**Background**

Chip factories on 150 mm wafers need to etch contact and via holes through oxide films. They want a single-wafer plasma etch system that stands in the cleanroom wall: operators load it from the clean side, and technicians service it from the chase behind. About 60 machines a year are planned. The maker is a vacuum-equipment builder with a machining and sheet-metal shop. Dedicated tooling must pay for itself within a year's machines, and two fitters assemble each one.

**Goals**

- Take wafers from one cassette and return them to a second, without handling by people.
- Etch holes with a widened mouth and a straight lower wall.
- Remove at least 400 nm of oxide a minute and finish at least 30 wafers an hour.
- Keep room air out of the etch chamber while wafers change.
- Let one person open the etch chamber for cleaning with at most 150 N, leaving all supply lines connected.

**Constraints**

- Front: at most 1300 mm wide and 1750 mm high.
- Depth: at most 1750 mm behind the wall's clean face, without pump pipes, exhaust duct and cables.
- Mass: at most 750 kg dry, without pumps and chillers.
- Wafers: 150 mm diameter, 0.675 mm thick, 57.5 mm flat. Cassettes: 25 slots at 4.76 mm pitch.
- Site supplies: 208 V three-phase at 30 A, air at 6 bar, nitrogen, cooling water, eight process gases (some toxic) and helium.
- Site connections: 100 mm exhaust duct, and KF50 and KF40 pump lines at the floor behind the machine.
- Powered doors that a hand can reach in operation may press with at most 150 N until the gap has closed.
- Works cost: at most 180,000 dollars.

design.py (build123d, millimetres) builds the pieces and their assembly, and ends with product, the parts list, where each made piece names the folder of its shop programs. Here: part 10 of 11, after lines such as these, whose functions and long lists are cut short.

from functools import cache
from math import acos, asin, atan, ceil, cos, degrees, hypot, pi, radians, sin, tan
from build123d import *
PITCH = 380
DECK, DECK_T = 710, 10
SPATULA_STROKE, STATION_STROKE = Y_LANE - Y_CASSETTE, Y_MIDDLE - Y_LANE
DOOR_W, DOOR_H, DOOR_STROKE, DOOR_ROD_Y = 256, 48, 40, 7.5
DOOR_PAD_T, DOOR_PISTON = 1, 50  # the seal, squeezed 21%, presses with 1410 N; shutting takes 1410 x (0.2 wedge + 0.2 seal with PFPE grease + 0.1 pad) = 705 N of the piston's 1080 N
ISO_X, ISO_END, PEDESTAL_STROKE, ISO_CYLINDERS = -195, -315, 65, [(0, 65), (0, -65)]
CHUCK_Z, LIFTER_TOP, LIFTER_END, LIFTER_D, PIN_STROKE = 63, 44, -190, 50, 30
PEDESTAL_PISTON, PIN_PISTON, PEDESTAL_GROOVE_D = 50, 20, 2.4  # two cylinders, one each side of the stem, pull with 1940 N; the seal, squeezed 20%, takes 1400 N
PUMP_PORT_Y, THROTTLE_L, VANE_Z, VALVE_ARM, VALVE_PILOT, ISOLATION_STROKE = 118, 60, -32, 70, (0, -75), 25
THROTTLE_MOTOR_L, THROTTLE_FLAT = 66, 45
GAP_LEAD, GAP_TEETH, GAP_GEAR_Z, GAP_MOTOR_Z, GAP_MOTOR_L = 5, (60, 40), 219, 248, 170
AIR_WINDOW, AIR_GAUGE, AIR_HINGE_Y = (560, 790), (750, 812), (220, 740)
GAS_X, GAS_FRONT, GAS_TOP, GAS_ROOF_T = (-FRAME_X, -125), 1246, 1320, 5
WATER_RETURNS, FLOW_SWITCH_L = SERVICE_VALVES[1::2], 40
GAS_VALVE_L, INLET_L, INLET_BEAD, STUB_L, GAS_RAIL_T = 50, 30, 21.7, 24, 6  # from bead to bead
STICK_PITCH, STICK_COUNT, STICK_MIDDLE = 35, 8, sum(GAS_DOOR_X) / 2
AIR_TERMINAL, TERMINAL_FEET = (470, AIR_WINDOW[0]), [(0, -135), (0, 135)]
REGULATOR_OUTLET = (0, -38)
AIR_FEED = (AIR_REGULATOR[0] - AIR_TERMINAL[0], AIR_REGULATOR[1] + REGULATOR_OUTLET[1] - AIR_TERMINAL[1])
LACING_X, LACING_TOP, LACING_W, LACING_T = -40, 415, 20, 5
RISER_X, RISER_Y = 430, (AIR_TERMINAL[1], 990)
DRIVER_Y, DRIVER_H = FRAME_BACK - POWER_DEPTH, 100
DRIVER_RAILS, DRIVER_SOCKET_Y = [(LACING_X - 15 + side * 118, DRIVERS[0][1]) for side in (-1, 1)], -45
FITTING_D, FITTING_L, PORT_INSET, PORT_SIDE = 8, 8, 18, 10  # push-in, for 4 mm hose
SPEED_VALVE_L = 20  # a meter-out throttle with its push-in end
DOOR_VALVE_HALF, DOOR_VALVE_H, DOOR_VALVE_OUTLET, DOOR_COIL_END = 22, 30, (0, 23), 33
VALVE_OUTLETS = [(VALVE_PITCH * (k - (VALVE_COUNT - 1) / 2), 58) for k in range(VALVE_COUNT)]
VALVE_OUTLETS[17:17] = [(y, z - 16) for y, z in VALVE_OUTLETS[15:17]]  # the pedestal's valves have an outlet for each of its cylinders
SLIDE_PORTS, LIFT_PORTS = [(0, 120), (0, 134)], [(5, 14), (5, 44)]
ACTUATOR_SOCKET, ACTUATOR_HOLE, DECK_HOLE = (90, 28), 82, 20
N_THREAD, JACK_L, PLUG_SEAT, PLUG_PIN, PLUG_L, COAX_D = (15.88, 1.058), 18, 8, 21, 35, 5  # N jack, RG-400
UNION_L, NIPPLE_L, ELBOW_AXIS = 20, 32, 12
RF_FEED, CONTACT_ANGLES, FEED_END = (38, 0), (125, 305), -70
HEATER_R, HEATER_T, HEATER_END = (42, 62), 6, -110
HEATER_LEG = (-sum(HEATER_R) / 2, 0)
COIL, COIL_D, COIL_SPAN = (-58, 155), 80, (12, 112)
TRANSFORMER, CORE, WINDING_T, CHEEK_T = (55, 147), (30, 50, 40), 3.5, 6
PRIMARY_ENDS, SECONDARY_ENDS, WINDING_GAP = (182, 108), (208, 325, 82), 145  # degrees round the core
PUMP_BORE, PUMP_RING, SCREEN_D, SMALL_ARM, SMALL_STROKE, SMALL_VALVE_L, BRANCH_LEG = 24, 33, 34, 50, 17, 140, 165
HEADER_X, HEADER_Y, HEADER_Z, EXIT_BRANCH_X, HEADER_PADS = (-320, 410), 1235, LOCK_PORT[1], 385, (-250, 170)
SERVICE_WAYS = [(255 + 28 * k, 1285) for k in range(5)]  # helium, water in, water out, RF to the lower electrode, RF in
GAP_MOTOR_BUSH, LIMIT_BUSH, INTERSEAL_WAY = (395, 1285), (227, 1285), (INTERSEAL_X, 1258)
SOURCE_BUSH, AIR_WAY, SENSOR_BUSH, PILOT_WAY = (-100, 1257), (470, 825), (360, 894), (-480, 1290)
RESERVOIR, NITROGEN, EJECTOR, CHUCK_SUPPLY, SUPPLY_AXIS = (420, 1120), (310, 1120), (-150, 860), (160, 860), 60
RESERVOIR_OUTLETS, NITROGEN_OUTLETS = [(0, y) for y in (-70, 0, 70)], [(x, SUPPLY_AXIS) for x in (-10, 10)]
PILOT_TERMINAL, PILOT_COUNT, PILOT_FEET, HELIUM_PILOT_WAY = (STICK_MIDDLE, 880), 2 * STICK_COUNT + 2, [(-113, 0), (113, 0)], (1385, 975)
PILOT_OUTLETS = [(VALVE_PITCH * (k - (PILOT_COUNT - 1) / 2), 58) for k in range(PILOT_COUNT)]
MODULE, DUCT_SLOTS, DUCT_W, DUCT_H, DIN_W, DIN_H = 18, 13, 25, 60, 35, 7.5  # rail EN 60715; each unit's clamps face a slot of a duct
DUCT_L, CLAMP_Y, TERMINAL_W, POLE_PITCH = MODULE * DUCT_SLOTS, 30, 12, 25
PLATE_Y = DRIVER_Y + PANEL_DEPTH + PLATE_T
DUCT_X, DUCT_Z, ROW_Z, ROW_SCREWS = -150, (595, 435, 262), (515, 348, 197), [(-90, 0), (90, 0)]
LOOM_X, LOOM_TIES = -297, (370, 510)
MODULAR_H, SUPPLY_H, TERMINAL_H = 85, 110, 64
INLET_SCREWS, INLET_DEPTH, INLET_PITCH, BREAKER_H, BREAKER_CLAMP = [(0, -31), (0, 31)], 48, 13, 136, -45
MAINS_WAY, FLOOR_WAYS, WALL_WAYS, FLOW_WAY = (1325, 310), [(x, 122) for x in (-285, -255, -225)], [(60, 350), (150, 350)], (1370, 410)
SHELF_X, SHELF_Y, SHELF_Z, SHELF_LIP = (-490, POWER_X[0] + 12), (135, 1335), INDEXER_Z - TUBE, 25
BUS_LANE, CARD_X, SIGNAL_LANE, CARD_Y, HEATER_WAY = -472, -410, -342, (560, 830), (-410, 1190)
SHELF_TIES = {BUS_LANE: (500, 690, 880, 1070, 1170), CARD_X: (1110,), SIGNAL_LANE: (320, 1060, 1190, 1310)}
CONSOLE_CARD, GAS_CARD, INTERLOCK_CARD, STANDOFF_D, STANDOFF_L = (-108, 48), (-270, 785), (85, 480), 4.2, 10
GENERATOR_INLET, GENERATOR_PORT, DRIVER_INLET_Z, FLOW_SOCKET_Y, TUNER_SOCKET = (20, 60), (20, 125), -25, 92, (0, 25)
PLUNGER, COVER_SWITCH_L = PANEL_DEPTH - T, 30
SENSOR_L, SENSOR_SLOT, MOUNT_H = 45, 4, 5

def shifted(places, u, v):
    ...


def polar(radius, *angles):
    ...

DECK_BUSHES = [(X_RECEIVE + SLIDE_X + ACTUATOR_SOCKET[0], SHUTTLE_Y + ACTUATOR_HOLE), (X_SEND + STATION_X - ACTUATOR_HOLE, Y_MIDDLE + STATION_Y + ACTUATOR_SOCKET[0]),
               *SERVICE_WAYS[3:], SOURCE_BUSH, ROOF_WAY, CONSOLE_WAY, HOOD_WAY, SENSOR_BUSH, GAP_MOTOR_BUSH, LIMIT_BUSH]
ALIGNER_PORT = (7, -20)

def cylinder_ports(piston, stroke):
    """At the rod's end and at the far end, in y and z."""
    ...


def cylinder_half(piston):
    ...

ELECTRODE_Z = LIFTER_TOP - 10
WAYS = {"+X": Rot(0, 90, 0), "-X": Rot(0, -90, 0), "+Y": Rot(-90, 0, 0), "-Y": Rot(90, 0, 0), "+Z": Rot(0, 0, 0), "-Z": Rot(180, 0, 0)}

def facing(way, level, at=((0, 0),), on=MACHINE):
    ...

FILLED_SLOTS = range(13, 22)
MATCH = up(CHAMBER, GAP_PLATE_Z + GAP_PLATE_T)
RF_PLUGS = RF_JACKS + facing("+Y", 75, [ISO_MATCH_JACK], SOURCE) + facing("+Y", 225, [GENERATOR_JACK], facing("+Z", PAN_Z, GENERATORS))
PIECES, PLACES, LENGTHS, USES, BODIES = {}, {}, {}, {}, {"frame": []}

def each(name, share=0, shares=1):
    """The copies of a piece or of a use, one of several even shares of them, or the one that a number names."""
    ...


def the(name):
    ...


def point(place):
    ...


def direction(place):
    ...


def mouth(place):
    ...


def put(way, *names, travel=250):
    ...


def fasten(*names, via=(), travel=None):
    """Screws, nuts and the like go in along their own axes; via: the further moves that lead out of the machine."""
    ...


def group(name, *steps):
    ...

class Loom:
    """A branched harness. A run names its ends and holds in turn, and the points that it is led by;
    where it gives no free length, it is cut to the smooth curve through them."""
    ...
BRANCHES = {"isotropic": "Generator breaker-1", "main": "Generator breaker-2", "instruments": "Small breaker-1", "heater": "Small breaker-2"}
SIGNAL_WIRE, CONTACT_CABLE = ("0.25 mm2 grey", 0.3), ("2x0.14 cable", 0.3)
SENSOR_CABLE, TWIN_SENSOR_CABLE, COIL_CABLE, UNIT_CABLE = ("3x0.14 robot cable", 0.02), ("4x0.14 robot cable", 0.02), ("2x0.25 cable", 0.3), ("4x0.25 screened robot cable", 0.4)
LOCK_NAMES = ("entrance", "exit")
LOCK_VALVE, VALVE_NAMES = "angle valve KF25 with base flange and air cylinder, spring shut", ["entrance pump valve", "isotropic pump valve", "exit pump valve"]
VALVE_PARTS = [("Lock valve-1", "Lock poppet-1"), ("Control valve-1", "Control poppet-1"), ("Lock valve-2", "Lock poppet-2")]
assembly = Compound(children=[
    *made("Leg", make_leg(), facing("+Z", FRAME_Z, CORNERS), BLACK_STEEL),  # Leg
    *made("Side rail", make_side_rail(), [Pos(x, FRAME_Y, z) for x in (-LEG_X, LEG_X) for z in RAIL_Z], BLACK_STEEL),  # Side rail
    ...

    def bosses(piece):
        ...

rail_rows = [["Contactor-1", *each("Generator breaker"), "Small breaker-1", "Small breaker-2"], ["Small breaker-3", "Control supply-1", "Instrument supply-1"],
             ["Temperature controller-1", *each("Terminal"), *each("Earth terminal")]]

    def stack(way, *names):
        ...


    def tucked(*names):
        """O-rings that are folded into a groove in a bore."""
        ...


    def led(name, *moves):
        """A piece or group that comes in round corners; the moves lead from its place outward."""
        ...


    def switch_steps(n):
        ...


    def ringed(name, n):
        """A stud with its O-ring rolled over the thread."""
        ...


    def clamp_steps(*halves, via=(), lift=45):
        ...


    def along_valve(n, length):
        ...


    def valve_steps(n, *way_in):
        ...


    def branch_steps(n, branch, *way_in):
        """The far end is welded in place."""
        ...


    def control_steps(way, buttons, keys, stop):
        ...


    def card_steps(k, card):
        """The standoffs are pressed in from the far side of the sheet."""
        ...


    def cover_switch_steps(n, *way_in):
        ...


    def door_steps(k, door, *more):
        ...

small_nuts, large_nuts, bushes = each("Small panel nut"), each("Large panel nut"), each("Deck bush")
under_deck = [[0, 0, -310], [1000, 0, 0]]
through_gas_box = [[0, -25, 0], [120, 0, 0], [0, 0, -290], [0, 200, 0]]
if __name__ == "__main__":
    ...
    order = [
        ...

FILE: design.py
        put("-Z", "KF16 ring-1", travel=40), led("Manometer-1", (0, 0, -120), (0, -150, 0)),
        *clamp_steps("KF16 clamp-1", via=[[-50, 0, 0], [0, 0, -200]], lift=24), *clamp_steps("KF16 clamp-2", via=[[0, 0, -200]], lift=31),

        group("gap motor", put("+Z", "Gap motor bracket"), put("+Z", "Gap motor", "Gap motor shaft"), *fasten("Gap motor screw"), put("-Z", "Gap pinion"), *fasten("Gap gear set screw-2")),
        group("cooled electrode", *stack("+Z", "Upper electrode", "Upper electrode lid")), ringed("Electrode stem", 3),
        group("upper electrode", *stack("+Z", "@cooled electrode", "Water union", "@Electrode stem", "Gas elbow-1"), *fasten("Stem screw"), *stack("-Z", "Gas baffle-2", "Gas baffle-1", "Showerhead"), *fasten("Showerhead screw"),
              *stack("+Z", "Upper O-ring-1", "Upper insulator", "Upper O-ring-2", "Electrode housing"), *fasten(*each("Insulating bush", 1, 2)), *fasten(*each("Electrode bolt", 1, 2))),
        *stack("+Z", "Chamber O-ring", "Upper chamber"), tucked("Housing O-ring"), put("+Y", "Top hinge base", "Top hinge leaf"), *fasten("Top hinge screw"), put("+X", "Handle-3"), *fasten(*each("Handle screw", 2, 3)),
        put("+Z", "Limit bracket"), *fasten("Limit bracket screw"), *switch_steps(9), *switch_steps(10),
        put("+Z", "Gap outer ring", "Gap inner ring"),
        *stack("+Z", "Gap gear", "Sprocket spacer", "Sprocket", "@gap motor"), *fasten("Gap bracket screw"), put("+Z", "Chain tensioner"), {"put": ["Gap chain-1"], "in_place": "wound"}, *fasten("Tensioner screw"), put("+Z", "Gap screw", "Gap nut"),
        *fasten("Sprocket set screw", "Gap gear set screw-1"), *stack("+Z", "@upper electrode", "Gap plate"),
        *fasten("Housing bolt", "Gap nut screw"), put("+Z", "Gap stop"), *fasten("Gap stop screw"), put("+Z", "Match case"), *fasten("Match screw", "Match case mount", "Round socket-5"), put("-Y", large_nuts[-1], travel=30),
        put("+Y", *each("Bulkhead")[:3], *each("RF jack")[:2]), put("-Y", *each("Bulkhead nut")[:3], *each("Bulkhead nut")[4:6], travel=30),
        *fasten("Match earth stud"), put("+Y", "Match earth nut", travel=15), put("-X", "Tuner", "Match fan", travel=350), *fasten("Tuner screw", "Fan screw"),
        group("coil", put("+Z", "Coil former"), {"put": ["Series coil-1"], "in_place": "wound"}), put("-X", "@coil"), *fasten("Coil screw"),
        group("transformer", put("+Y", "Transformer core"), {"put": ["Transformer winding-1"], "in_place": "wound"}, put("-Y", "Transformer cheek-1"), put("+Y", "Transformer cheek-2")),
        led("@transformer", (0, 60, 0), (0, 0, 250)), *fasten("Transformer bolt"), *[led(f"Transformer {name}", (0, 30, 0), (0, 0, 100)) for name in ("washer", "nut")],
        put("+Z", "Match cover"), *fasten("Match cover screw", "Match cover mount", "RF plug-1", "RF plug-2", "RF plug-3"),

        group("throttle motor", put("+X", "Throttle motor", "Throttle motor shaft"), put("-X", "Throttle spindle"), *fasten("Throttle set screw")),
        group("throttle", *stack("+Z", "Throttle body", "Throttle O-ring"), *stack("+X", "Rod O-ring-5", "@throttle motor"), *fasten("Throttle motor screw"), put("-Z", "Throttle vane"), *fasten("Vane screw")),
        put("-Z", "@throttle"), *fasten("Throttle bolt", via=under_deck), put("-Z", "KF50 ring-1"), put("-Z", "Isolation valve", "Isolation poppet"),
        *clamp_steps("KF50 clamp-1", via=[[160, 0, 0], [0, 0, -150], [400, 0, 0]]), *clamp_steps("KF50 clamp-2", via=[[0, 0, -60], [500, 0, 0]], lift=40),
        *valve_steps(1, (0, 0, -80), (-500, 0, 0)), *branch_steps(1, "Lock branch-1", along_valve(1, 6), (0, 0, -200), (-600, 0, 0)),
        *clamp_steps("KF25 clamp-1", "KF25 clamp-2", via=[[0, 0, -150], [-600, 0, 0]], lift=24),
        *valve_steps(2, (0, 0, -80), (-500, 0, 0)), *branch_steps(2, "Isotropic branch-1", along_valve(2, 8), (0, 0, -120), (-1100, 0, 0)),
        *clamp_steps("KF25 clamp-3", via=[[0, 0, -130], [0, 400, 0]], lift=24), *clamp_steps("KF25 clamp-4", via=[[36, 0, 0], [0, -16, 0], [0, 0, -130], [0, 400, 0]], lift=11),
        group("pump elbow", put("+Z", "Pump elbow"), put("-X", "KF50 flange-1"), put("+Y", "KF50 flange-2")),
        put("+X", "KF50 ring-2"), led("@pump elbow", (25, 0, 0), (0, 0, -55), (0, 400, 0)), *clamp_steps("KF50 clamp-3", "KF50 clamp-4", via=[[30, 0, 0], [0, -85, 0], [0, 0, -40], [400, 0, 0]], lift=40),
        group("exhaust drop", *stack("-Z", "Exhaust drop", "Exhaust end-2")), led("@exhaust drop", (0, 0, -45), (0, 250, 0)),
        group("header", put("+Z", "Lock header"), *fasten("Header cap", "Header pad")), put("+X", "@header", travel=900), *fasten("Header screw", via=[[0, 200, 0]]), *stack("+Y", "Header outlet", "KF40 flange-4"),
        *branch_steps(3, "Exit branch-1", (0, -1200, 0)), *valve_steps(3, along_valve(3, -6), (0, 0, -80), (400, 0, 0)),
        *clamp_steps("KF25 clamp-5", "KF25 clamp-6", via=[[0, 0, -130], [400, 0, 0]], lift=24), *fasten("Gas union-2", "Lock header mount"),
        put("-Y", "Driver rail"), *fasten("Driver screw", via=[[0, -200, 0]]), put("-Y", "Stepper driver", "Gap driver"),
        put("-X", "Ejector", travel=500), *[put("+X", name, travel=500) for name in ("Chuck supply", "Nitrogen regulator", "Air reservoir")],
        *fasten("Pan unit screw-1", "Pan unit screw-3", "Pan unit screw-4", via=[[0, 350, 0]]), *fasten("Pan unit screw-2", "Pan unit screw-8", via=[[600, 0, 0]]),
        *fasten("Pan unit screw-5", via=[[-600, 0, 0]]), *fasten("Pan unit screw-6", "Pan unit screw-7", via=[[0, 200, 0], [-900, 0, 0]]),
        group("card shelf", put("+Z", "Card shelf"), *card_steps(0, "IO board-1"), *card_steps(1, "IO board-2"), *fasten("Card shelf bush")),
        put("+Y", "@card shelf", travel=1300), *fasten("Shelf front screw", via=[[0, -100, 0]]), *fasten("Shelf rear screw", via=[[0, 200, 0]]),
        group("mounting plate", put("+Y", "Mounting plate"), put("+Y", "DIN rail", "Wire duct"), *fasten("Rail screw", "Duct screw"), *[put("+Y", unit) for row in rail_rows for unit in row]),
        put("+Y", "@mounting plate"), put("+Y", "Plate screw", "Earth stud-1"), *card_steps(4, "Interlock board")[1:],
        *stack("+Z", "Valve terminal", "Air regulator"), *fasten(*each("Deck unit screw")[2:]),

        put("-Y", "Gap guard-1"), put("+Y", "Gap guard-2"), *fasten("Gap guard screw", "Gap guard-2 bush", "Gap guard-2 mount", "Gas elbow-2"),
        group("chamber cover", put("+Z", "Chamber cover"), put("+Y", "Chamber cover back"), put("+X", "Chamber cover side-1"), put("-X", "Chamber cover side-2"), *fasten("Handle-1", "Handle-2"),
              *fasten(*each("Handle screw")[:4]), *fasten("Handle nut", travel=22), put("-Y", "Line guard standoff", travel=STANDOFF_L + 2)),
        put("+Z", "@chamber cover"), *fasten("Chamber cover screw"),
        group("switch post", put("+Z", "Switch post"), *cover_switch_steps(2)), put("+X", "@switch post"), *fasten("Switch post screw"),

        door_steps(0, "Gas door"),
        group("main manifold", *stack("+Z", "Main manifold", *each("Manifold stub")[2:])), group("isotropic manifold", *stack("+Z", "Isotropic manifold", *each("Manifold stub")[:2])),
        group("gas panel", *stack("+Y", "Gas rail", "Flow controller"), *fasten("Controller plate screw", travel=130), put("+Z", *each("Gas valve")[:-2:2]), put("-Z", *each("Gas valve")[1:-2:2]),
              *stack("-Z", "@main manifold", "@isotropic manifold")),
        group("helium tube", *stack("+Z", "Helium tube", "Female gland-1")), group("main gas tube", put("+Z", "Main gas tube"), put("+X", "Tube gland-1")),
        group("gas box roof", put("+Z", "Gas box roof"), *fasten("Gas inlet"), *fasten(*each("Female gland")[2:])),
        group("gas box", put("+Z", "Gas box floor"), put("+Z", "Gas box"), card_steps(3, "IO board-4")[0], put("+Y", "@helium tube"), put("+X", "Tube gland-3"), put("+Z", "@gas box roof"), put("+Y", "Gas box frame"),
              put("+Y", *bosses("Gas box frame"), *each("Hinge pin", 0, 4)), put("-Y", *each("Hinge pin", 3, 4)), led("Pilot terminal", (0, 0, 135), (0, 250, 0)), *fasten("Pilot terminal screw"),
              {"put": ["@gas panel"], "path": [[0, 0, -20], [0, 200, 0]]}, *fasten("Gas rail screw"),
              put("+X", "@main gas tube"), led("Source gas tube", (-5, 0, 0), (0, 130, 0), (0, 0, -70), (95, 0, 0), (0, 150, 0)), put("-Y", "Tube gland-2"), *fasten("Female gland-2"), put("+X", bushes[-1]),
              *fasten("Gas box bush"), led("Exhaust switch", (-75, 0, 0), (0, 0, 40), (0, 150, 0)), *fasten("Exhaust switch nut", travel=12),
              *fasten("Gas box mount", "Gas box floor mount", via=[[0, 0, 25], [140, 0, 0], [0, 150, 0]]), *cover_switch_steps(3, (60, 0, 60), (0, 200, 0))),
        put("+Z", "@gas box"), *fasten("Gas box screw", via=[[0, 0, 30], [0, 200, 0]]), led(bushes[-2], (0, 0, 40), (100, 0, 0), (0, 200, 0)), led("IO board-4", (0, 25, 0), (-100, 0, 0), (0, 100, 0), (100, 0, 0), (0, 200, 0)), *card_steps(3, "IO board-4")[2:],
        group("rear strip", put("+Y", "Rear strip"), *control_steps("+Y", each("Button body")[5:], 1, 2), put("+Y", "Hour meter", "Round socket-1", "Round socket-2"), *fasten(*small_nuts[8:], *large_nuts[1:5])),
        put("+Y", "@rear strip"),
        group("helium", *stack("+Y", "Helium stand", "Helium controller"), *fasten("Controller screw"), put("+X", each("Gas valve")[-2]), put("-X", each("Gas valve")[-1]), put("+Y", "Hand valve-1"), *fasten("Hand valve screw"),
              *stack("+X", "Gas filter", "Hand valve-2", "Tube gland-4", "Tube gland-5")),

        group("hood base", put("+Z", "Hood base"), put("+Y", "Strut lug-1"), *cover_switch_steps(1)),
        group("hood", put("+Z", "Hood"), put("-Y", "Hood front"), put("+Z", *each("Hinge socket", 3, 4)), put("+X", "Hood window"), put("-Z", "Strut lug-2", travel=320), put("-Y", "Recessed pull"),
              put("-Z", "@hood base"), {"put": ["Strut rod-1", "Strut tube-1"], "path": [[0, 30, -40], [0, 700, 0]]}, *fasten("Strut pin", via=[[0, 700, 0]])),
        led("@hood", (-22, 0, 0), (0, -12, 0), (0, 0, 650)), *fasten("Hood base screw"), *fasten("Apron screw", via=[[0, -100, 0], [0, 0, 200]]),
        group("bay", put("+Z", "Bay liner"), put("+Y", "Bay back"), *stack("-Y", "Bay header", "Bay floor", "Left bay window", "Right bay window"), *stack("-Z", "Divider", "Middle floor"), *fasten("Divider screw", "Bay liner mount")),
        put("+Z", "@bay"), *fasten("Bay screw"),
        group("air cover", put("+Z", "Air cover"), put("+Y", "Air cover end"), put("+X", *each("Hinge socket", 2, 4)), put("-X", "Air window")),
        group("console", put("+Z", "Console case"), *card_steps(2, "IO board-3"), *card_steps(5, "Computer"), *fasten("Console case bush", "Console case mount"),
              put("-Y", "Floppy drive"), *fasten("Floppy screw", "Console knob", "Cord gland"),
              *fasten("Cord gland nut", via=[[0, 40, 0], [80, 0, 0]]), *fasten("Console knob nut", via=[[0, 0, 10], [80, 0, 0]])), put("+Z", "@console"), *fasten("Console screw"),
        group("fascia", put("+Y", "Fascia"), *stack("+Y", "Reveal", "Sill", "Control column"), put("-Y", "Control plate"), *control_steps("-Y", each("Button body")[:5], 0, 1),
              put("-Y", "Video socket", "Keyboard socket"), *fasten("Video socket screw", *small_nuts[:8], large_nuts[0]), put("+Y", "Reveal-2 mount", "Control column mount")),
        group("front", put("+Z", "Head"), put("-Z", "Jamb"), put("+Y", "Strap"), put("-Y", "Panel rail", "Kick strip"), *fasten(*bosses("Panel rail")), put("-Y", "@fascia"), *fasten("Fascia screw")),
        put("-Y", "@front"), *fasten(*each("Front bolt", 0, 2), via=[[0, 50, 0], [-100, 0, 0]]), *fasten(*each("Front bolt", 1, 2), via=[[0, 50, 0], [100, 0, 0]]),
        *stack("-Y", "Monitor spacer", "Monitor bracket"), put("-Y", "Monitor", "Screen"), *fasten("Monitor screw", via=[[0, 90, 0], [0, 0, 300]]),
        {"put": ["@gas door"], "path": [[0, 0, 22], [0, 60, 0]]},
        {"put": ["Latch tongue-1"], "path": through_gas_box}, {"put": each("Latch screw-1"), "path": through_gas_box}, put("+Y", "Gas cover"), *fasten("Gas cover screw"),
        put("+Y", "Duct lid"), door_steps(1, "Power door", *stack("-Y", *bosses("Power door"), "Earth stud-3")),
        group("rear panel", *stack("+Y", "Rear panel", "Lock stub", "KF40 flange-1", "Exhaust collar"), put("-Y", "KF40 flange-5", *bosses("Rear panel")), put("+Y", *each("Hinge pin", 1, 4)), put("+Y", "Rating plate", "Round socket-3", "Round socket-4"),
              put("+Y", *each("Bulkhead")[3:]), put("-Y", *each("Bulkhead nut")[3:4]),
              put("+Y", "Service valve", "Valve wheel"), *fasten(*large_nuts[5:-1]), put("-Y", "Flow switch", "Main breaker", "Mains inlet"), *fasten("Breaker screw", "Inlet screw", "Earth stud-2"), *cover_switch_steps(4),
              {"put": ["@power door"], "path": [[0, 0, 21], [0, 60, 0]]}, *stack("-Y", "Latch tongue-2", "Latch screw-2")),
        *stack("+Y", "KF40 ring-2", "@rear panel"), *fasten("Rear panel screw"), led("@helium", (50, 0, 0), (0, 300, 0)), *fasten(*each("Deck unit screw")[:2]),
        *clamp_steps("KF40 clamp-3", "KF40 clamp-4", via=[[0, -60, 0], [0, 0, -80]]),
        {"put": ["Console cover-1"], "path": [[0, 97, 0], [0, 0, 400]]}, {"put": ["Back panel-1"], "path": [[0, 266, 0], [0, 0, 900]]}, *fasten("Back panel screw", "Console cover screw"),
        {"put": ["@air cover"], "path": [[0, 22, 0], [0, 0, 200]]}, led("Line guard", (0, 40, 0), (0, 0, 320)), *fasten("Line guard screw"),
        group("tray bracket", *stack("-Y", "Tray strip", "Tray clevis")), put("-Y", "Lower panel"), put("-Y", "Keeper", "Tab"), put("-Y", "@tray bracket"), *fasten("Keeper screw", "Clevis screw"),
        group("tray", put("+Z", "Tray"), put("-X", "Left tray arm"), put("+X", "Right tray arm"), put("+Z", "Tray mat")), put("-Y", "@tray"), put("-X", "Tray pin-1"), put("+X", "Tray pin-2"),
        *stack("+Z", "Stay washer", "Tray stay", "Disc spring"), led("Stay screw-1", (14, 0, 0), (0, 0, 60)), led("Stay screw-2", (-12, 0, 0), (0, 0, 60)),
        put("+Z", "Keyboard", "Mouse"), put("-Y", "Keyboard plug"), put("-X", "Side panel-1"), put("+X", "Side panel-2"), *fasten("Side panel screw"),

        group("chamber foreline", put("+Z", "Chamber foreline"), put("-Y", "KF50 flange-3"), put("-Z", "KF50 flange-4")),
        group("lock foreline", put("+Z", "Lock foreline"), put("-Y", "KF40 flange-2"), put("-Z", "KF40 flange-3")),
        *stack("+Y", "KF40 ring-1", "@lock foreline"), *clamp_steps("KF40 clamp-1", "KF40 clamp-2"), put("+Y", "Exhaust duct", "Pump plug"),
        *stack("+Y", "KF50 ring-3", "@chamber foreline"), *clamp_steps("KF50 clamp-5", "KF50 clamp-6"),
        *[step for k in (1, 2) for step in (
            group(f"cassette {k}", put("+Z", f"Cassette-{k}", f"Cassette handle-{k}", f"Cassette card-{k}"), put("+Y", *each("Wafer")[(k - 1) * len(FILLED_SLOTS):k * len(FILLED_SLOTS)])),
            {"put": [f"@cassette {k}"], "path": [[0, 0, 90], [0, -400, 0]]})],
    ]

    def ends_on(copy, by, way, level, at, **more):
        """Harness ends on a face of that copy, in its own coordinates."""
        return [{"on": the(copy), "by": by, **mouth(place), **more} for place in facing(way, level, at, [PLACES[the(copy)]])]

    def down_through(at):
        return [[*at, DECK + 25], [*at, DECK - 35]]

    def mount(use, off=5):
        place = PLACES[the(use)] * Pos(0, 0, MOUNT_H + off) * WAYS["+X"]
        return {"tie": the(use), "at": point(place), "along": direction(place)}

    def bar_tie(y, off):
        """The bundle's middle lies that far over the lacing bar, or under it if negative."""
        return {"tie": "Lacing bar-1", "at": [LACING_X, y, LACING_TOP + off - LACING_W * (off < 0)], "along": [0, 1, 0]}

    def riser_ties(k, off):
        return {name: {"tie": f"Lacing riser-{k + 1}", "at": [x, RISER_Y[k], LACING_TOP + off], "along": [1, 0, 0]} for name, x in (("riser foot", 110), ("riser knee", 260))}

    def actuator_socket(copy, stroke):
        return ends_on(copy, "M8 4", "+Y", 20, shifted([ACTUATOR_SOCKET], stroke, 0))

    motor_lines = {  # in the drivers' order: the motor's end, the length from the driver to the trunk, and the run from the trunk to the motor
        "entrance reach": (ends_on("Reach motor-1", "lead", "-Z", -69, [(0, 0)]), 215, ["rear", 375, [-90, 1050, 360], [-200, 1040, 400]]),
        "entrance turn": (ends_on("Turn motor-1", "lead", "+X", 21, [(0, -36)]), 190, ["rear", 390, [-85, 1060, 430], [-95, 1050, 640]]),
        "station": (actuator_socket("Station actuator-1", STATION_STROKE), 170, ["locks", 630, [-200, 850, 420], [*DECK_BUSHES[1], 650], [*DECK_BUSHES[1], DECK]]),
        "aligner": (ends_on("Aligner motor-1", "lead", "+Y", 14, [(-6, -18)]), 155, ["middle", 600, [-130, 670, 370], [-230, 730, 520], [-235, 750, 670]]),
        "send indexer": (ends_on("Indexer motor-1", "lead", "+Y", 21, [(0, -36)]), 140, ["front", 300, [-130, 330, 385]]),
        "receive indexer": (ends_on("Indexer motor-2", "lead", "+Y", 21, [(0, -36)]), 135, ["front", 305, [60, 330, 385]]),
        "shuttle": (actuator_socket("Shuttle actuator-1", PITCH), 140, ["front", 625, [150, 365, 420], [*DECK_BUSHES[0], 650], [*DECK_BUSHES[0], DECK]]),
        "exit turn": (ends_on("Turn motor-2", "lead", "+X", 21, [(0, -36)]), 155, ["middle", 510, [40, 650, 420], [150, 530, 600]]),
        "exit reach": (ends_on("Reach motor-2", "lead", "-Z", -69, [(0, 0)]), 170, ["middle", 375, [20, 680, 360], [130, 670, 400]]),
        "throttle": (ends_on("Throttle motor-1", "lead", "-Y", -14, [(0, 10 - THROTTLE_MOTOR_L)]), 190, ["riser knee", 395, [310, 1010, 480], [258, 1118, 600], [247, 1128, 665]]),
        "gap": (ends_on("Gap motor-1", "Micro-Fit 2x4", "-Z", -GAP_MOTOR_L, [(0, 0)], row=[1, 0, 0]), 215,
                ["riser knee", 1250, [330, 1012, 470], [345, 1070, 600], [358, 1200, 632], [388, 1270, 642], *down_through(GAP_MOTOR_BUSH)[::-1], [390, 1310, 830], [335, 1360, 1020], [290, 1310, 1130], "match", 275, [298, 1010, 1205]]),
    }
    stepper_cores = [("A+", "black", 1.5), ("A-", "green", 1.5), ("B+", "red", 1.5), ("B-", "blue", 1.5)]
    servo_cores = [("M+", "red", 3.5), ("M-", "blue", 3.5), ("brake+", "pink", 0.3), ("brake-", "grey", 0.3), ("5V", "brown", 0.1), ("0V", "white", 0.1), ("A", "green", 0.01), ("B", "yellow", 0.01)]
    motors = {
        "name": "Motors", "after": the("Deck unit screw-6"), "ends": {}, "cables": [],
        "holds": {"fan": {"at": [LACING_X, 1175, 365], "along": [0, -1, 1]}, "rear": bar_tie(1130, -10), "locks": bar_tie(940, -8), "middle": bar_tie(750, -7), "station": bar_tie(600, -5), "front": bar_tie(430, -5), **riser_ties(1, 6),
                  "match": mount("Match cover mount", 4)},
        "runs": [{"via": ["fan", 52, "rear", 190, "locks", 190, "middle", 150, "station", 170, "front"], "cover": "braid"}, ["rear", 240, [10, 1030, 410], "riser foot", 150, "riser knee"]],
    }
    for driver, (name, ((end,), length, run)) in zip(each("Stepper driver") + each("Gap driver"), motor_lines.items()):
        kind, cores = ("8x0.5 robot cable", servo_cores) if name == "gap" else ("4x0.25 robot cable", stepper_cores)
        (plug,) = ends_on(driver, f"pluggable 3.81 {len(cores)}", "+Z", DRIVER_H / 2, [(0, DRIVER_SOCKET_Y)], row=[0, 1, 0], keyed="coding pins")
        motors["ends"] |= {f"{name} driver": plug, f"{name} motor": end}
        motors["runs"] += [[f"{name} driver", length, "fan"], [*run, f"{name} motor"]]
        motors["cables"].append({"kind": kind, "from": f"{name} driver", "to": f"{name} motor",
                                 "cores": [[f"{name} {net}", str(pin), str(pin), colour, amps] for pin, (net, colour, amps) in enumerate(cores, 1)]})

    def ports(copy, piston, stroke):
        return ends_on(copy, "fitting", "+X", cylinder_half(piston) + SPEED_VALVE_L, cylinder_ports(piston, stroke))

    def door_ports(n):
        return ports(f"Door cylinder-{n}", DOOR_PISTON, DOOR_STROKE)

    def outer_door_ports(n):
        return door_ports(2 * n - 1)[:1] + ends_on(f"Door valve-{n}", "fitting", "+Z", DOOR_VALVE_H + FITTING_L, [(0, 0)])

    air_lines = {  # in the valves' order: the cylinder's ports, the tie at which its hoses leave the trunk, their lengths and their way from there
        **{name: (ends_on(VALVE_PARTS[k][0], "fitting", "-Z", -SMALL_VALVE_L - FITTING_L, [(0, 0)]), *run) for k, (name, run) in enumerate(zip(VALVE_NAMES, (
            ("rear", (350,), [[-120, 1140, 440], [-215, 1185, 490]]), ("rear", (580,), [[-150, 1160, 430], [-432, 1185, 480]]), ("riser knee", (250,), [[225, 610, 440], [285, 665, 495]]))))},
        "spatula": (ends_on("Air slide-1", "fitting", "-Z", -FITTING_L, SLIDE_PORTS), "riser foot", (525, 525), [[0, 480, 460], [-150, 420, 580]]),
        "aligner lift": (ends_on("Lift cylinder-1", "fitting", "+Y", 29 + SPEED_VALVE_L, LIFT_PORTS), "riser foot", (535, 565), [[-80, 620, 470], [-200, 750, 600]]),
        "exit outer door": (outer_door_ports(2), "riser foot", (320, 310), [[10, 535, 500]]),
        "exit inner door": (door_ports(4), "middle", (330, 290), [[15, 830, 510]]),
        "entrance outer door": (outer_door_ports(1), "middle", (350, 355), [[-75, 850, 510]]),
        "entrance inner door": (door_ports(2), "rear", (305, 255), [[-50, 1140, 510]]),
        "pedestal": (ports("Pedestal cylinder-1", PEDESTAL_PISTON, PEDESTAL_STROKE), "rear", (580, 640), [[-150, 1170, 425], [-280, 1185, 450], [-305, 1145, 570]]),
        "pedestal twin": (ports("Pedestal cylinder-2", PEDESTAL_PISTON, PEDESTAL_STROKE), "locks", (460, 540), [[-150, 935, 455], [-335, 955, 540]]),
        "pedestal pins": (ports("Pin cylinder-1", PIN_PISTON, PIN_STROKE), "rear", (435, 425), [[-130, 1110, 440], [-280, 1095, 450]]),
        "chuck pins": (ports("Pin cylinder-2", PIN_PISTON, PIN_STROKE), "rear", (385, 385), [[60, 1100, 450], [200, 1105, 480], [220, 1075, 488]]),
        "isolation": (ends_on("Isolation valve-1", "fitting", "-X", -39 - FITTING_L, [VALVE_PILOT]), "rear", (255,), [[10, 1145, 470]]),
    }
    air = {
        "name": "Air", "after": the("Deck unit screw-6"), "ends": {}, "cables": [],
        "holds": {"fan": {"at": [RISER_X - 16, RISER_Y[0], 570], "along": [0, 0, -1]},
                  "riser head": {"tie": "Lacing riser-1", "at": [RISER_X - 14, RISER_Y[0], 520], "along": [0, 0, 1]}, **riser_ties(0, 13),
                  "middle": bar_tie(720, 11), "locks": bar_tie(880, 9), "rear": bar_tie(1030, 9)},
        "runs": [{"via": ["fan", 51, "riser head", 215, [385, RISER_Y[0], 450], "riser knee", 150, "riser foot", 260, [-5, 600, 427], "middle", 160, "locks", 150, "rear"], "cover": "spiral"}],
    }
    outlets = iter(ends_on("Valve terminal-1", "fitting", "-X", -30 - FITTING_L, VALVE_OUTLETS))
    for name, (fittings, tie, lengths, way) in air_lines.items():
        for side, layer, fitting, length in zip("AB", (RISER_X - 27, RISER_X - 15), fittings, lengths):
            valve, port, outlet = f"{name} valve {side}", f"{name} port {side}", next(outlets)
            aside = outlet["at"][1] - RISER_Y[0]
            air["ends"] |= {valve: outlet, port: fitting}
            air["runs"] += [[valve, round(hypot(190, aside)) + 29, [AIR_TERMINAL[0] - 66, round(RISER_Y[0] + 0.88 * aside), DECK], [layer, round(RISER_Y[0] + 0.35 * aside), 630], "fan"], [tie, length, *way, port]]
            air["cables"].append({"kind": "PU hose 4x2.5", "d": 4, "from": valve, "to": port})

    def end(copy, way, level, at=(0, 0), by="fitting", **more):
        return ends_on(copy, by, way, level, [at], **more)[0]

    def line(name, after, first, second, run, holds):
        """One hose, cable or wire from end to end; run: its free lengths, holds and the points that it is led by."""
        return {"name": name, "after": after, "ends": {"from": first, "to": second}, "holds": holds, "runs": [["from", *run, "to"]]}

    def cable(name, kind, after, first, second, *run, **holds):
        return {**line(name, after, first, second, run, holds), "cables": [{"kind": kind[0], "d": kind[1], "from": "from", "to": "to"}]}

    def wire(name, size, amps, after, first, second, *run, **holds):
        return {**line(name, after, first, second, run, holds), "wires": [[name, "from.1", "to.1", size, amps]]}

    def in_match(*spots):
        return [point(MATCH[0] * Pos(spot)) for spot in spots]

    def tie(copy, at, along):
        return {"tie": copy, "at": at, "along": direction(WAYS[along])}

    WATER_HOSE, AIR_HOSE, SMALL_HOSE, PILOT_HOSE = ("PU hose 10x7", 10), ("PU hose 8x5.5", 8), ("PU hose 6x4", 6), ("PU hose 4x2.5", 4)
    GAS_HOSE, PFA_HOSE, COAX = ("corrugated stainless hose 7x5", 7), ("PFA hose 6x4", 6), ("RG-400 coax", COAX_D)
    helium_way, *water_ways, lower_rf_way, main_rf_way = (down_through(at) for at in SERVICE_WAYS)
    outer, inner = ([end(copy, way, level) for copy in each("Bulkhead")] for way, level in (("+Z", UNION_L), ("-Z", -UNION_L)))
    rf_sockets = each("RF jack") + ["Isotropic match-1", "Isotropic generator-1", "Main generator-1"]
    plugs = [{**end(plug, "+Z", PLUG_PIN, by="solder", drawn=plug, fitted_in_place=True), "on": socket} for plug, socket in zip(each("RF plug"), rf_sockets)]
    elbows = [end(copy, "+X", UNION_L, (0, ELBOW_AXIS)) for copy in each("Gas elbow")]
    posts = [end(copy, "-Z", FEED_END - ELECTRODE_Z) for copy in each("Water post")]
    taps = [end(copy, "-Z", -20) for copy in each("Service valve")]
    taps[1::2] = [end(copy, "+Z", FLOW_SWITCH_L) for copy in each("Flow switch")]
    reservoir = ends_on("Air reservoir-1", "fitting", "+Z", 2 * SUPPLY_AXIS, RESERVOIR_OUTLETS)
    nitrogen = ends_on("Nitrogen regulator-1", "fitting", "-Y", -20 - FITTING_L, NITROGEN_OUTLETS)
    vents = [end(copy, "-Z", -75 - FITTING_L) for copy in each("Vent valve")]
    match_open, rear_on, below_deck, gas_box_on = the("Transformer nut"), "KF40 clamp-4", the("Deck unit screw-6"), bushes[-2]
    hoses = [
        cable("Upper water in", WATER_HOSE, rear_on, outer[1], taps[2], 1210, [108, 1290, 1120], [170, 1370, 1020], [275, 1310, 830], *water_ways[0], [283, 1285, 400], [245, 1320, 245]),
        cable("Upper water out", WATER_HOSE, rear_on, outer[2], taps[3], 1115, [153, 1290, 1120], [210, 1370, 1020], [305, 1310, 830], *water_ways[1], [260, 1285, 480], [240, 1300, 310]),
        cable("Lower water in", WATER_HOSE, rear_on, posts[0], taps[0], 830, [100, 1035, 540], [100, 1050, 330], [190, 1170, 160], [238, 1300, 125]),
        cable("Lower water out", WATER_HOSE, rear_on, posts[1], taps[1], 725, [135, 1000, 540], [140, 1025, 400], [200, 1150, 240], [238, 1290, 180]),
        cable("Electrode water in", WATER_HOSE, match_open, inner[1], end("Water union-2", "+Z", UNION_L), 300, *in_match((-30, 50, 70), (-15, 33, 0))),
        cable("Electrode water out", WATER_HOSE, match_open, inner[2], end("Water union-1", "+Z", UNION_L), 295, *in_match((8, 50, 70), (15, 33, 0))),
        cable("Main gas", GAS_HOSE, rear_on, end("Tube gland-5", "-Z", 0), outer[0], 620, [275, 1460, 900], [250, 1490, 990], [110, 1430, 1090], [63, 1320, 1128]),
        cable("Gas break", PFA_HOSE, match_open, inner[0], elbows[0], 175, *in_match((-90, 45, 80), (-70, 5, 50))),
        cable("Source gas", GAS_HOSE, gas_box_on, end("Female gland-2", "+Z", STUB_L), elbows[2], 115),
        cable("Helium", GAS_HOSE, rear_on, end("Tube gland-4", "-Z", 0), end("Gas union-1", "+Z", UNION_L), 665, [265, 1430, 805], [270, 1340, 810], *helium_way, [255, 1200, 635], [270, 1100, 610], [250, 1055, 565]),

        cable("Helium dump", PFA_HOSE, below_deck, end("Gas union-3", "+Z", UNION_L), end("Helium dump valve", "-Z", -75 - FITTING_L), 330, [170, 945, 548], [230, 930, 520], [270, 985, 545]),
        cable("Interseal", PILOT_HOSE, below_deck, elbows[1], end("Gas union-2", "+Z", UNION_L), 450, [125, 1262, 860], [95, 1275, 810], *down_through(INTERSEAL_WAY)),
        cable("Air inlet", AIR_HOSE, rear_on, inner[3], end("Air reservoir-1", "+Y", 150, (0, SUPPLY_AXIS)), 150),
        *[cable(f"{lock.capitalize()} door air", PILOT_HOSE, below_deck, end(f"Door valve-{k + 1}", "+X", DOOR_VALVE_HALF + FITTING_L, DOOR_VALVE_OUTLET), door_ports(2 * k + 1)[1], 105)
          for k, lock in enumerate(LOCK_NAMES)],
        cable("Air to regulator", AIR_HOSE, below_deck, end("Air regulator-1", "+Y", 20 + FITTING_L, (0, AIR_GAUGE[1] - DECK)), reservoir[0], 445, *down_through(AIR_WAY), [450, 940, 570], "riser", 280, [432, 1015, 350],
              riser=tie("Lacing riser-2", [RISER_X + 7.5, RISER_Y[1], 485], "+Z")),
        cable("Air to valves", AIR_HOSE, below_deck, end("Air regulator-1", "-Z", AIR_GAUGE[1] - DECK - FITTING_L, REGULATOR_OUTLET), end("Valve terminal-1", "+Z", 20 + FITTING_L, AIR_FEED), 68),
        cable("Air to ejector", SMALL_HOSE, below_deck, reservoir[1], end("Ejector-1", "+Y", 10 + FITTING_L, (0, SUPPLY_AXIS)), 740, [380, 1090, 290], [200, 1000, 200], [-100, 950, 163]),
        cable("Air to gas box", SMALL_HOSE, gas_box_on, end("Pilot terminal-1", "-Z", -30 - FITTING_L, PILOT_OUTLETS[0]), reservoir[2], 650, *down_through(PILOT_WAY), [-440, 1235, 500], "left", 280, "right", 545, [130, 1195, 400], [330, 1195, 385], [410, 1190, 310],
              left=mount("Lock header mount-1", 3), right=mount("Lock header mount-2", 3)),
        cable("Nitrogen inlet", AIR_HOSE, rear_on, taps[4], end("Nitrogen regulator-1", "+Y", 20 + FITTING_L, (0, SUPPLY_AXIS)), 360),
        cable("Entrance vent", PFA_HOSE, below_deck, nitrogen[0], vents[0], 355, [290, 1010, 230], "riser", 685, [-60, 975, 360], [-300, 985, 500], riser=tie("Lacing riser-2", [180, RISER_Y[1], LACING_TOP - 6.5], "+X")),
        cable("Exit vent", PFA_HOSE, below_deck, nitrogen[1], vents[1], 385, [350, 1010, 230], [385, 950, 400], "branch", 490, [300, 800, 420], [100, 760, 520], branch=tie("Exit branch-1", [EXIT_BRANCH_X, 890, HEADER_Z - 16], "+Y")),
        cable("Aligner vacuum", PILOT_HOSE, below_deck, end("Ejector-1", "+Z", 75 + FITTING_L), end("Aligner motor-1", "+Y", 14 + FITTING_L, ALIGNER_PORT), 300, [-100, 860, 350], "bar", 600, [-120, 680, 380], [-215, 730, 520], [-220, 760, 670],
              bar=tie("Lacing bar-1", [LACING_X - 5, 790, LACING_TOP - 10], "+Y")),
    ]
    pilots, gas_valves = ends_on("Pilot terminal-1", "fitting", "+Z", 30 + FITTING_L, PILOT_OUTLETS), [end(copy, "+Y", 72) for copy in each("Gas valve")]
    pilot_lengths = [435, 235] + 3 * [420, 235] + 3 * [430, 235] + [440, 240, 590, 485]
    for k, (pilot, valve) in enumerate(zip(pilots, gas_valves)):
        x, _, z = valve["at"]
        if k >= 2 * STICK_COUNT:
            way = [[GAS_X[1] + step, HELIUM_PILOT_WAY[0], HELIUM_PILOT_WAY[1] + 3 - 6 * (k % 2)] for step in (-25, 15)] + [[-85, 1440, 965], [x - 40, 1545, z + 70]]
        else:
            way = [[x, 1380, z - 40]] if k % 2 else [[x + 14, 1388, 1060], [x + 10, 1390, z - 40]] if k else [[x - 30, 1360, 1060], [x - 25, 1375, z - 40]]
        hoses.append(cable(f"Gas pilot {k + 1}", PILOT_HOSE, rear_on if k >= 2 * STICK_COUNT else gas_box_on, pilot, valve, pilot_lengths[k], *way))

    def winding_end(angle):
        return end("Transformer winding-1", "+Z", CORE[2] + WINDING_T, polar(46, angle)[0], "solder")

    def coil_end(along, way="+Y"):
        return end("Series coil-1", way, COIL_D / 2 + 3, (0, along), "solder")

    def match_lead(name, amps, first, second, length, *spots):
        return wire(name, "1.5 mm2 white PTFE 600 V", amps, match_open, first, second, length, *in_match(*spots))

    def coax(name, after, first, second, *run):
        seats = {hold: (plugs[k]["drawn"], RF_PLUGS[k] * Pos(0, 0, PLUG_PIN + 10)) for hold, k in (("gland", first), ("far gland", second))}
        return cable(name, COAX, after, plugs[first], plugs[second], 9, "gland", *run, "far gland", 9,
                     **{hold: {"by": plug, "at": point(seat), "along": direction(seat)} for hold, (plug, seat) in seats.items()})

    def earth(n):
        return {"on": the(f"Match earth stud-{n}"), "by": "ring M6", "at": point(PLACES[the(f"Match earth nut-{n}")]), "out": [0, 0, 1], "row": [0, 1, 0]}

    jack_pins = [end(copy, "-Z", -17, by="solder") for copy in each("RF jack")]
    stem_lug = {"on": the("Stem screw"), "by": "ring M4", "at": point(PLACES[the("Stem screw")]), "out": [0, -1, 0], "row": [1, 0, 0]}
    rf_lines = [
        coax("Main RF", rear_on, 1, 5, 1375, [243, 1270, 1125], [290, 1370, 1020], [362, 1310, 830], *main_rf_way, [360, 1260, 520], [350, 1170, 490], [365, 1050, 310], [365, 900, 230]),
        coax("Lower RF", rear_on, 0, 2, 1080, [198, 1270, 1125], [250, 1370, 1020], [334, 1310, 830], *lower_rf_way, [335, 1200, 635], [300, 1040, 600], [230, 1020, 565]),
        coax("Isotropic RF", below_deck, 3, 4, 1075, [-170, 1210, 915], [-105, 1255, 860], *down_through(SOURCE_BUSH), [-112, 1246, 570], [-120, 1190, 505], [-140, 1080, 330], [-125, 900, 230]),
        *[wire(f"Chuck {pole}", f"AWG22 {colour} silicone 3000 V", 0.01, below_deck, end("Chuck supply-1", "+Z", 90, (x, 0), "lead"), end(f"Chuck contact-{n}", "-Z", FEED_END - ELECTRODE_Z, by="lead"), length, *way)
          for n, pole, colour, x, length, way in ((1, "plus", "red", -20, 560, [[110, 1020, 360], [105, 1090, 540]]), (2, "minus", "blue", 20, 535, [[185, 1010, 360], [190, 1005, 540]]))],
        match_lead("RF in", 5, jack_pins[1], end("Tuner-1", "+Z", 45, (60, 0), "solder"), 200),
        *[match_lead(f"Coil tap {k + 1}", 5, end("Tuner-1", "+Z", 45, (-62 + 12 * k, -10 + 10 * k), "solder"), coil_end(55 + 20 * k), length) for k, length in enumerate((60, 80, 105))],
        match_lead("Coil to primary", 5, coil_end(4), winding_end(PRIMARY_ENDS[0]), 155, (-35, -85, 98), (-5, -40, 125)),
        match_lead("Primary return", 5, winding_end(PRIMARY_ENDS[1]), earth(1), 155, (75, -45, 90), (104, -100, 100)),
        match_lead("Secondary middle", 2.5, winding_end(SECONDARY_ENDS[1]), earth(2), 195, (105, -40, 150), (105, -90, 65)),
        match_lead("Lower RF out", 2.5, winding_end(SECONDARY_ENDS[0]), jack_pins[0], 210),
        match_lead("Upper RF out", 2.5, winding_end(SECONDARY_ENDS[2]), stem_lug, 155, (55, -40, 80), (20, -50, 30)),
    ]

    def header(board, ref):
        return {"board": board, "ref": ref, "fitted_in_place": True, "keyed": "labels"}

    def headers(board, *refs):
        return {ref: header(board, ref) for ref in refs}

    def fork(at, along):
        return {"at": at, "along": direction(WAYS[along])}

    def shelf_tie(lane, k):
        return tie("Card shelf-1", [lane, SHELF_TIES[lane][k], SHELF_Z + 5], "+Y")

    def riser_tie(k, x, aside, below):
        return tie(f"Lacing riser-{k + 1}", [x, RISER_Y[k] + aside, LACING_TOP - below], "+X")

    def through(bush):
        """From the flange's side to the other."""
        return [point(PLACES[the(bush)] * Pos(0, 0, z)) for z in (8, -DECK_T - 6)]

    def clamps_on(copy, way, level, at, pitch, row="+X"):
        return end(copy, way, level, at, "ferrule", pitch=pitch, row=direction(WAYS[row]))

    def lugs(copy, way, level, at=(0, 0), row="+X"):
        return end(copy, way, level, at, "solder", pitch=3, row=direction(WAYS[row]))

    def earth_lug(n, way):
        place = PLACES[the(f"Earth stud-{n}")]
        return {"on": the(f"Earth stud-{n}"), "by": "ring M4", "at": point(place), "out": direction(WAYS[way]), "row": direction(place)}

    def numbered(*nets):
        return [(net, pin) for pin, net in enumerate(nets, 1)]

    # Mains. The taps from the 30 A breaker to the branch breakers are short and lie in ducts (IEC 60204-1, 7.2.8); the earth terminals are bonded by their rail.
    wired, interlock = the("Monitor screw-4"), "Interlock board-1"
    PHASES, FEEDER, TAP, EARTH_WIRE, BOND = ("L1", "L2", "L3"), ("6 mm2 black", 20), "4 mm2 black", ("6 mm2 green-yellow",), ("2.5 mm2 green-yellow",)
    inlet = Loom("Mains inlet", the("Earth stud-2"), {"inlet": clamps_on("Mains inlet-1", "-Z", -INLET_DEPTH, (0, 8), INLET_PITCH)})
    inlet.branch("breaker", clamps_on("Main breaker-1", "-Y", -BREAKER_H / 2, (0, BREAKER_CLAMP), POLE_PITCH), "inlet", [-460, 1325, 590], [-428, 1335, 605], [-420, 1378, 570])
    for net, pin in numbered(*PHASES):
        inlet.wire(f"{net} in", FEEDER, f"inlet.{pin}", f"breaker.{pin}")

    lane = PLATE_Y + CLAMP_Y
    mains = Loom("Power box", wired, headers(interlock, "J1", "J6"), entry=fork([-365, *MAINS_WAY], "+X"), panel=fork([-362, 1372, 520], "+Z"), board=fork([0, lane + 8, DUCT_Z[1]], "+X"),
                 **{name: tie("Mounting plate-1", [LOOM_X, PLATE_Y + off, z], "+Z") for name, z, off in zip(("lower tie", "upper tie"), LOOM_TIES, (9, 3))})
    ducted = [  # for each duct, from left to right: the clamps, their unit, its side, their place and their pitch
        [("contactor out 1-2", "Contactor-1", MODULAR_H, (-MODULE, CLAMP_Y), MODULE), ("coil", "Contactor-1", MODULAR_H, (0, CLAMP_Y + 14), 6),
         ("contactor out 3-4", "Contactor-1", MODULAR_H, (MODULE, CLAMP_Y), MODULE), *[(f"{name} in", unit, MODULAR_H, (0, CLAMP_Y), MODULE) for name, unit in BRANCHES.items()]],
        [("contactor in 1-2", "Contactor-1", -MODULAR_H, (-MODULE, CLAMP_Y), MODULE), ("control in", "Small breaker-3", MODULAR_H, (0, CLAMP_Y), MODULE),
         ("contactor in 3-4", "Contactor-1", -MODULAR_H, (MODULE, CLAMP_Y), MODULE), *[(f"{name} out", unit, -MODULAR_H, (0, CLAMP_Y), MODULE) for name, unit in BRANCHES.items()],
         ("24 V", "Control supply-1", SUPPLY_H, (0, CLAMP_Y), 7.5), ("15 V", "Instrument supply-1", SUPPLY_H, (0, CLAMP_Y), 7.5)],
        [("control out", "Small breaker-3", -MODULAR_H, (0, CLAMP_Y), MODULE), ("heater", "Temperature controller-1", TERMINAL_H, (0, CLAMP_Y), 10),
         ("heater bus", "Temperature controller-1", TERMINAL_H, (0, CLAMP_Y + 20), 5), ("isotropic", "Terminal-2", TERMINAL_H, (0, CLAMP_Y), TERMINAL_W),
         ("main", "Terminal-4", TERMINAL_H, (0, CLAMP_Y), TERMINAL_W), ("control", "Control supply-1", -SUPPLY_H, (0, CLAMP_Y), 7.5),
         ("earth", "Earth terminal-5", TERMINAL_H, (0, CLAMP_Y), TERMINAL_W), ("instruments", "Instrument supply-1", -SUPPLY_H, (0, CLAMP_Y), 7.5)],
    ]
    for duct, z, last, row in zip(each("Wire duct"), DUCT_Z, ("upper tie", "lower tie", "lower tie"), ducted):
        for name, unit, side, at, pitch in row:
            clamp = clamps_on(unit, "+Z" if side > 0 else "-Z", side / 2, at, pitch)
            slot = f"{duct} slot {round((clamp['at'][0] - DUCT_X + DUCT_L / 2) / MODULE + 0.5)}"
            if slot not in mains.holds and name != "heater in":
                mains.holds[slot] = fork([clamp["at"][0] - MODULE, lane, z], "+X")
                bend = [[LOOM_X, lane - 5, z + 28]] if (last, z) == ("lower tie", DUCT_Z[2]) else []
                mains.run(last, *bend, slot, **({"in": duct} if last.startswith(duct) else {}))
                last = slot
            x, y, _ = clamp["at"]
            mains.branch(name, clamp, last, [x - 5, y, z - 5 * clamp["out"][2]], [x, y, z - 18 * clamp["out"][2]])
        if z == DUCT_Z[1]:
            mains.run(last, "board")
    mains.branch("frame", earth_lug(1, "-X"), last)
    mains.run("panel", [-368, 1368, 380], [-392, 1340, 320], "entry", *through("Power box bush-1")[:1], "lower tie", cover="braid")
    mains.run("Wire duct-2 slot 2", "upper tie")
    mains.run("board", [45, lane + 18, 440], "J1")
    mains.run("board", "J6")
    mains.branch("main breaker", clamps_on("Main breaker-1", "+Y", BREAKER_H / 2, (0, BREAKER_CLAMP), POLE_PITCH), "entry", [-410, 1350, 310])
    mains.branch("inlet", end("Mains inlet-1", "-Z", -INLET_DEPTH, (0, -12), "ferrule"), "panel", [-385, 1350, 620], [-445, 1340, 628])
    mains.branch("rear panel", earth_lug(2, "+X"), "panel")
    mains.branch("door", earth_lug(3, "-X"), "lower tie", 330, [-298, 1340, 260], [-305, 1390, 215], [-295, 1420, 280])
    for net, pin, fed in zip(PHASES, (1, 2, 3), (("contactor in 1-2.1", "control in.1"), ("contactor in 1-2.2", "control in.2"), ("contactor in 3-4.1",))):
        mains.wire(net, FEEDER, f"main breaker.{pin}", fed[0])
        mains.wire(net, ("2.5 mm2 black", 2), *fed)
    switched = dict(zip(PHASES, ("contactor out 1-2.1", "contactor out 1-2.2", "contactor out 3-4.1")))
    for name, phases, amps in (("main", PHASES[:2], 12), ("isotropic", PHASES[1:], 7)):
        for net, pin in numbered(*phases):
            mains.wire(f"{net} on", (TAP, amps), switched[net], f"{name} in.{pin}")
    for net, pin in numbered("L3", "L1"):
        mains.wire(f"{net} on", ("2.5 mm2 black", 2.5), switched[net], f"instruments in.{pin}", f"heater in.{pin}")
    for name, size, amps in (("main", 2.5, 12), ("isotropic", 2.5, 7), ("instruments", 0.75, 0.5), ("heater", 0.75, 2), ("control", 0.75, 1.7)):
        for pin in (1, 2):
            mains.wire(f"{name} L{pin}", (f"{size} mm2 black", amps), f"{name} out.{pin}", f"{name}.{pin}")
    for pin, name in enumerate(("inlet", "rear panel", "frame"), 1):
        mains.wire("PE", EARTH_WIRE, f"earth.{pin}", f"{name}.1")
    mains.wire("PE", BOND, "isotropic.3", "door.1")
    mains.wire("0V>PE", BOND, "24 V.4", "earth.3")
    for terminal, unit in (("isotropic", "heater"), ("main", "control"), ("main", "instruments")):
        mains.wire("PE", ("0.75 mm2 green-yellow",), f"{terminal}.3", f"{unit}.3")
    mains.fan_out("J1", 0, ("2.5 mm2 blue", 9), "24 V.1", "contactor in 3-4.2", "contactor out 3-4.2", "24 V.5")
    mains.fan_out("J1", 0, ("0.75 mm2 blue", 2.2), *4 * [None], "15 V.1", "15 V.5")
    mains.fan_out("J6", 0, ("0.5 mm2 blue", 0.2), "coil.1", "coil.2")
    mains.cable(("2x0.14 twisted pair cable", 0.05), "J6", "heater bus", mains.pins("J6", 1))

    generators = {
        "isotropic": ("Terminal-2", "Isotropic generator-1", 7, "Power box bush-3", {"floor": mount("Floor pan mount-1")}, [[-228, 1312, 122]]),
        "main": ("Terminal-4", "Main generator-1", 12, "Power box bush-4", {"floor": mount("Floor pan mount-2")}, [[-195, 1312, 122], [-205, 1160, 112], [-90, 1105, 105]]),
    }
    for name, (terminal, generator, amps, bush, ties, way) in generators.items():
        cord = Loom(f"{name.capitalize()} generator supply", wired, {"terminals": clamps_on(terminal, "-Z", -TERMINAL_H / 2, (0, CLAMP_Y), TERMINAL_W)}, **ties)
        cord.branch("generator", end(generator, "+Y", 225, GENERATOR_INLET, "C19", row=[1, 0, 0]), "terminals", way[0], through(bush)[0], *way[1:], *ties)
        cord.cable(("3x2.5 cable", amps), "terminals", "generator", numbered(f"{name} L1", f"{name} L2", "PE"))

    heater = Loom("Pedestal heater", wired, pair={"at": [-280, 1300, 119], "along": [1, 0.6, 0]}, shelf=shelf_tie(CARD_X, 0))
    for name, y, pitch in (("controller", CLAMP_Y, 10), ("thermocouple input", CLAMP_Y + 20, 5)):
        heater.branch(name, clamps_on("Temperature controller-1", "-Z", -TERMINAL_H / 2, (0, y), pitch), "pair")
    heater.branch("heater", end("Pedestal heater-1", "-Z", HEATER_END, HEATER_LEG, "lead"), "pair", through("Power box bush-2")[0], [-370, 1205, 220], *through("Card shelf bush")[::-1], [CARD_X, 1160, 412], "shelf",
                  400, [-415, 1040, 398], [-460, 1000, 425], [-492, 1035, 495])
    heater.cable(("3x0.75 robot cable", 2), "controller", "heater", numbered("heater H1", "heater H2", "PE"))
    heater.cables.append({"kind": "2x0.14 thermocouple flex cable", "from": "thermocouple input", "to": "heater", "cores": [["TC+", "1", "4", "green", 0.001], ["TC-", "2", "5", "white", 0.001]]})

    # Motor drivers, generators' permits, and the switches of power door, water and air
    utilities = Loom("Drivers and permits", wired, headers(interlock, "J7", "J8"), board=fork([150, 1340, 475], "+Z"), wall=fork([150, 1320, 388], "+Z"), side=mount("Power box mount-3", 3),
                     water=fork([215, *FLOW_WAY], "+X"), outside=fork([150, 1205, 280], "+Z"), floor=mount("Floor pan mount-3"))
    utilities.run("J7", [148, 1330, 507], "board", "wall", *through("Power box bush-6")[:1], "outside", [120, 1120, 180], "floor")
    utilities.run("J8", [148, 1322, 420], "wall")
    utilities.run("board", [168, 1365, 420], "water")
    utilities.feed("J7", 0, COIL_CABLE, "power door", end("Cover switch-4", "-Z", -COVER_SWITCH_L, by="screw"), "board", "side", 200)
    for k, z in enumerate((200, 300)):
        utilities.feed("J7", 1 + k, COIL_CABLE, f"flow switch {k + 1}", end(f"Flow switch-{k + 1}", "-X", -15, (0, 15), "screw"), "water", [222, 1385, z])
    utilities.feed("J7", 3, COIL_CABLE, "air pressure", end("Air reservoir-1", "-X", -85, (70, SUPPLY_AXIS + 15), "screw"), "outside")
    for share, name in ((4, "Main generator"), (5, "Isotropic generator")):
        utilities.feed("J7", share, UNIT_CABLE, name.lower(), end(name, "+Y", 225, GENERATOR_PORT, "D-sub 9", row=[1, 0, 0], keyed="labels"), "floor")
    drivers = [f"{name} driver" for name in motor_lines]
    sockets = [end(copy, "-Y", -75, (0, DRIVER_INLET_Z), "pluggable 3.81 4", row=[0, 0, 1], keyed="coding pins", fitted_in_place=True) for copy in each("Stepper driver") + each("Gap driver")]
    for name, socket, before in zip(drivers[::-1], sockets[::-1], ["outside", "outside"] + drivers[-2::-1]):
        x, y, z = socket["at"]
        if before in drivers:
            utilities.branch(name, socket, before, [x + 15, y - 32, z], cover="twisted")
        else:
            utilities.feed("J8", int(name == "gap driver"), ("4x0.5 twisted pair cable", 3), name, socket, before, [x + 25, y - 45, z + 25])
    for net, pin in utilities.pins("J8", 0):
        utilities.wire(net, ("0.5 mm2 blue", 3), *[f"{name}.{pin}" for name in drivers[-2::-1]])

    def strip(at, along):
        return {"by": "strip", **fork(at, along)}

    def splice(at, along):
        return {"by": "splice", **fork(at, along)}

    def stop_loop(loom, port):
        """Emergency-off and off button lie in series; the on and off buttons have lamps."""
        loom.break_out(port, {0: ["emergency off.1", "off.2"], 1: ["on.1", "on.2", "on.3", "on.4"], 2: ["off.3", "off.4"]})
        loom.wire(f"{port} stop", SIGNAL_WIRE, "emergency off.2", "off.1")

    def panel_inputs(loom, port, buttons):
        loom.break_out(port, {**{k: [f"{name}.1", f"{name}.2"] for k, name in enumerate(buttons)}, 3: [["upper key.1", "lower key.1"], "upper key.2", None, "lower key.2"]})
        loom.break_out("J6", {k: [f"{name}.3", f"{name}.4"] for k, name in enumerate(buttons)})

    def side_lugs(copy, way, radius=7, depth=26):
        return lugs(copy, way, radius if way[0] == "+" else -radius, (0, -depth), "+Y")

    # The bus to the shelf and the console, with the front's stop loop and the hood's switch
    transport_card, process_card, console_card, gas_card = each("IO board")
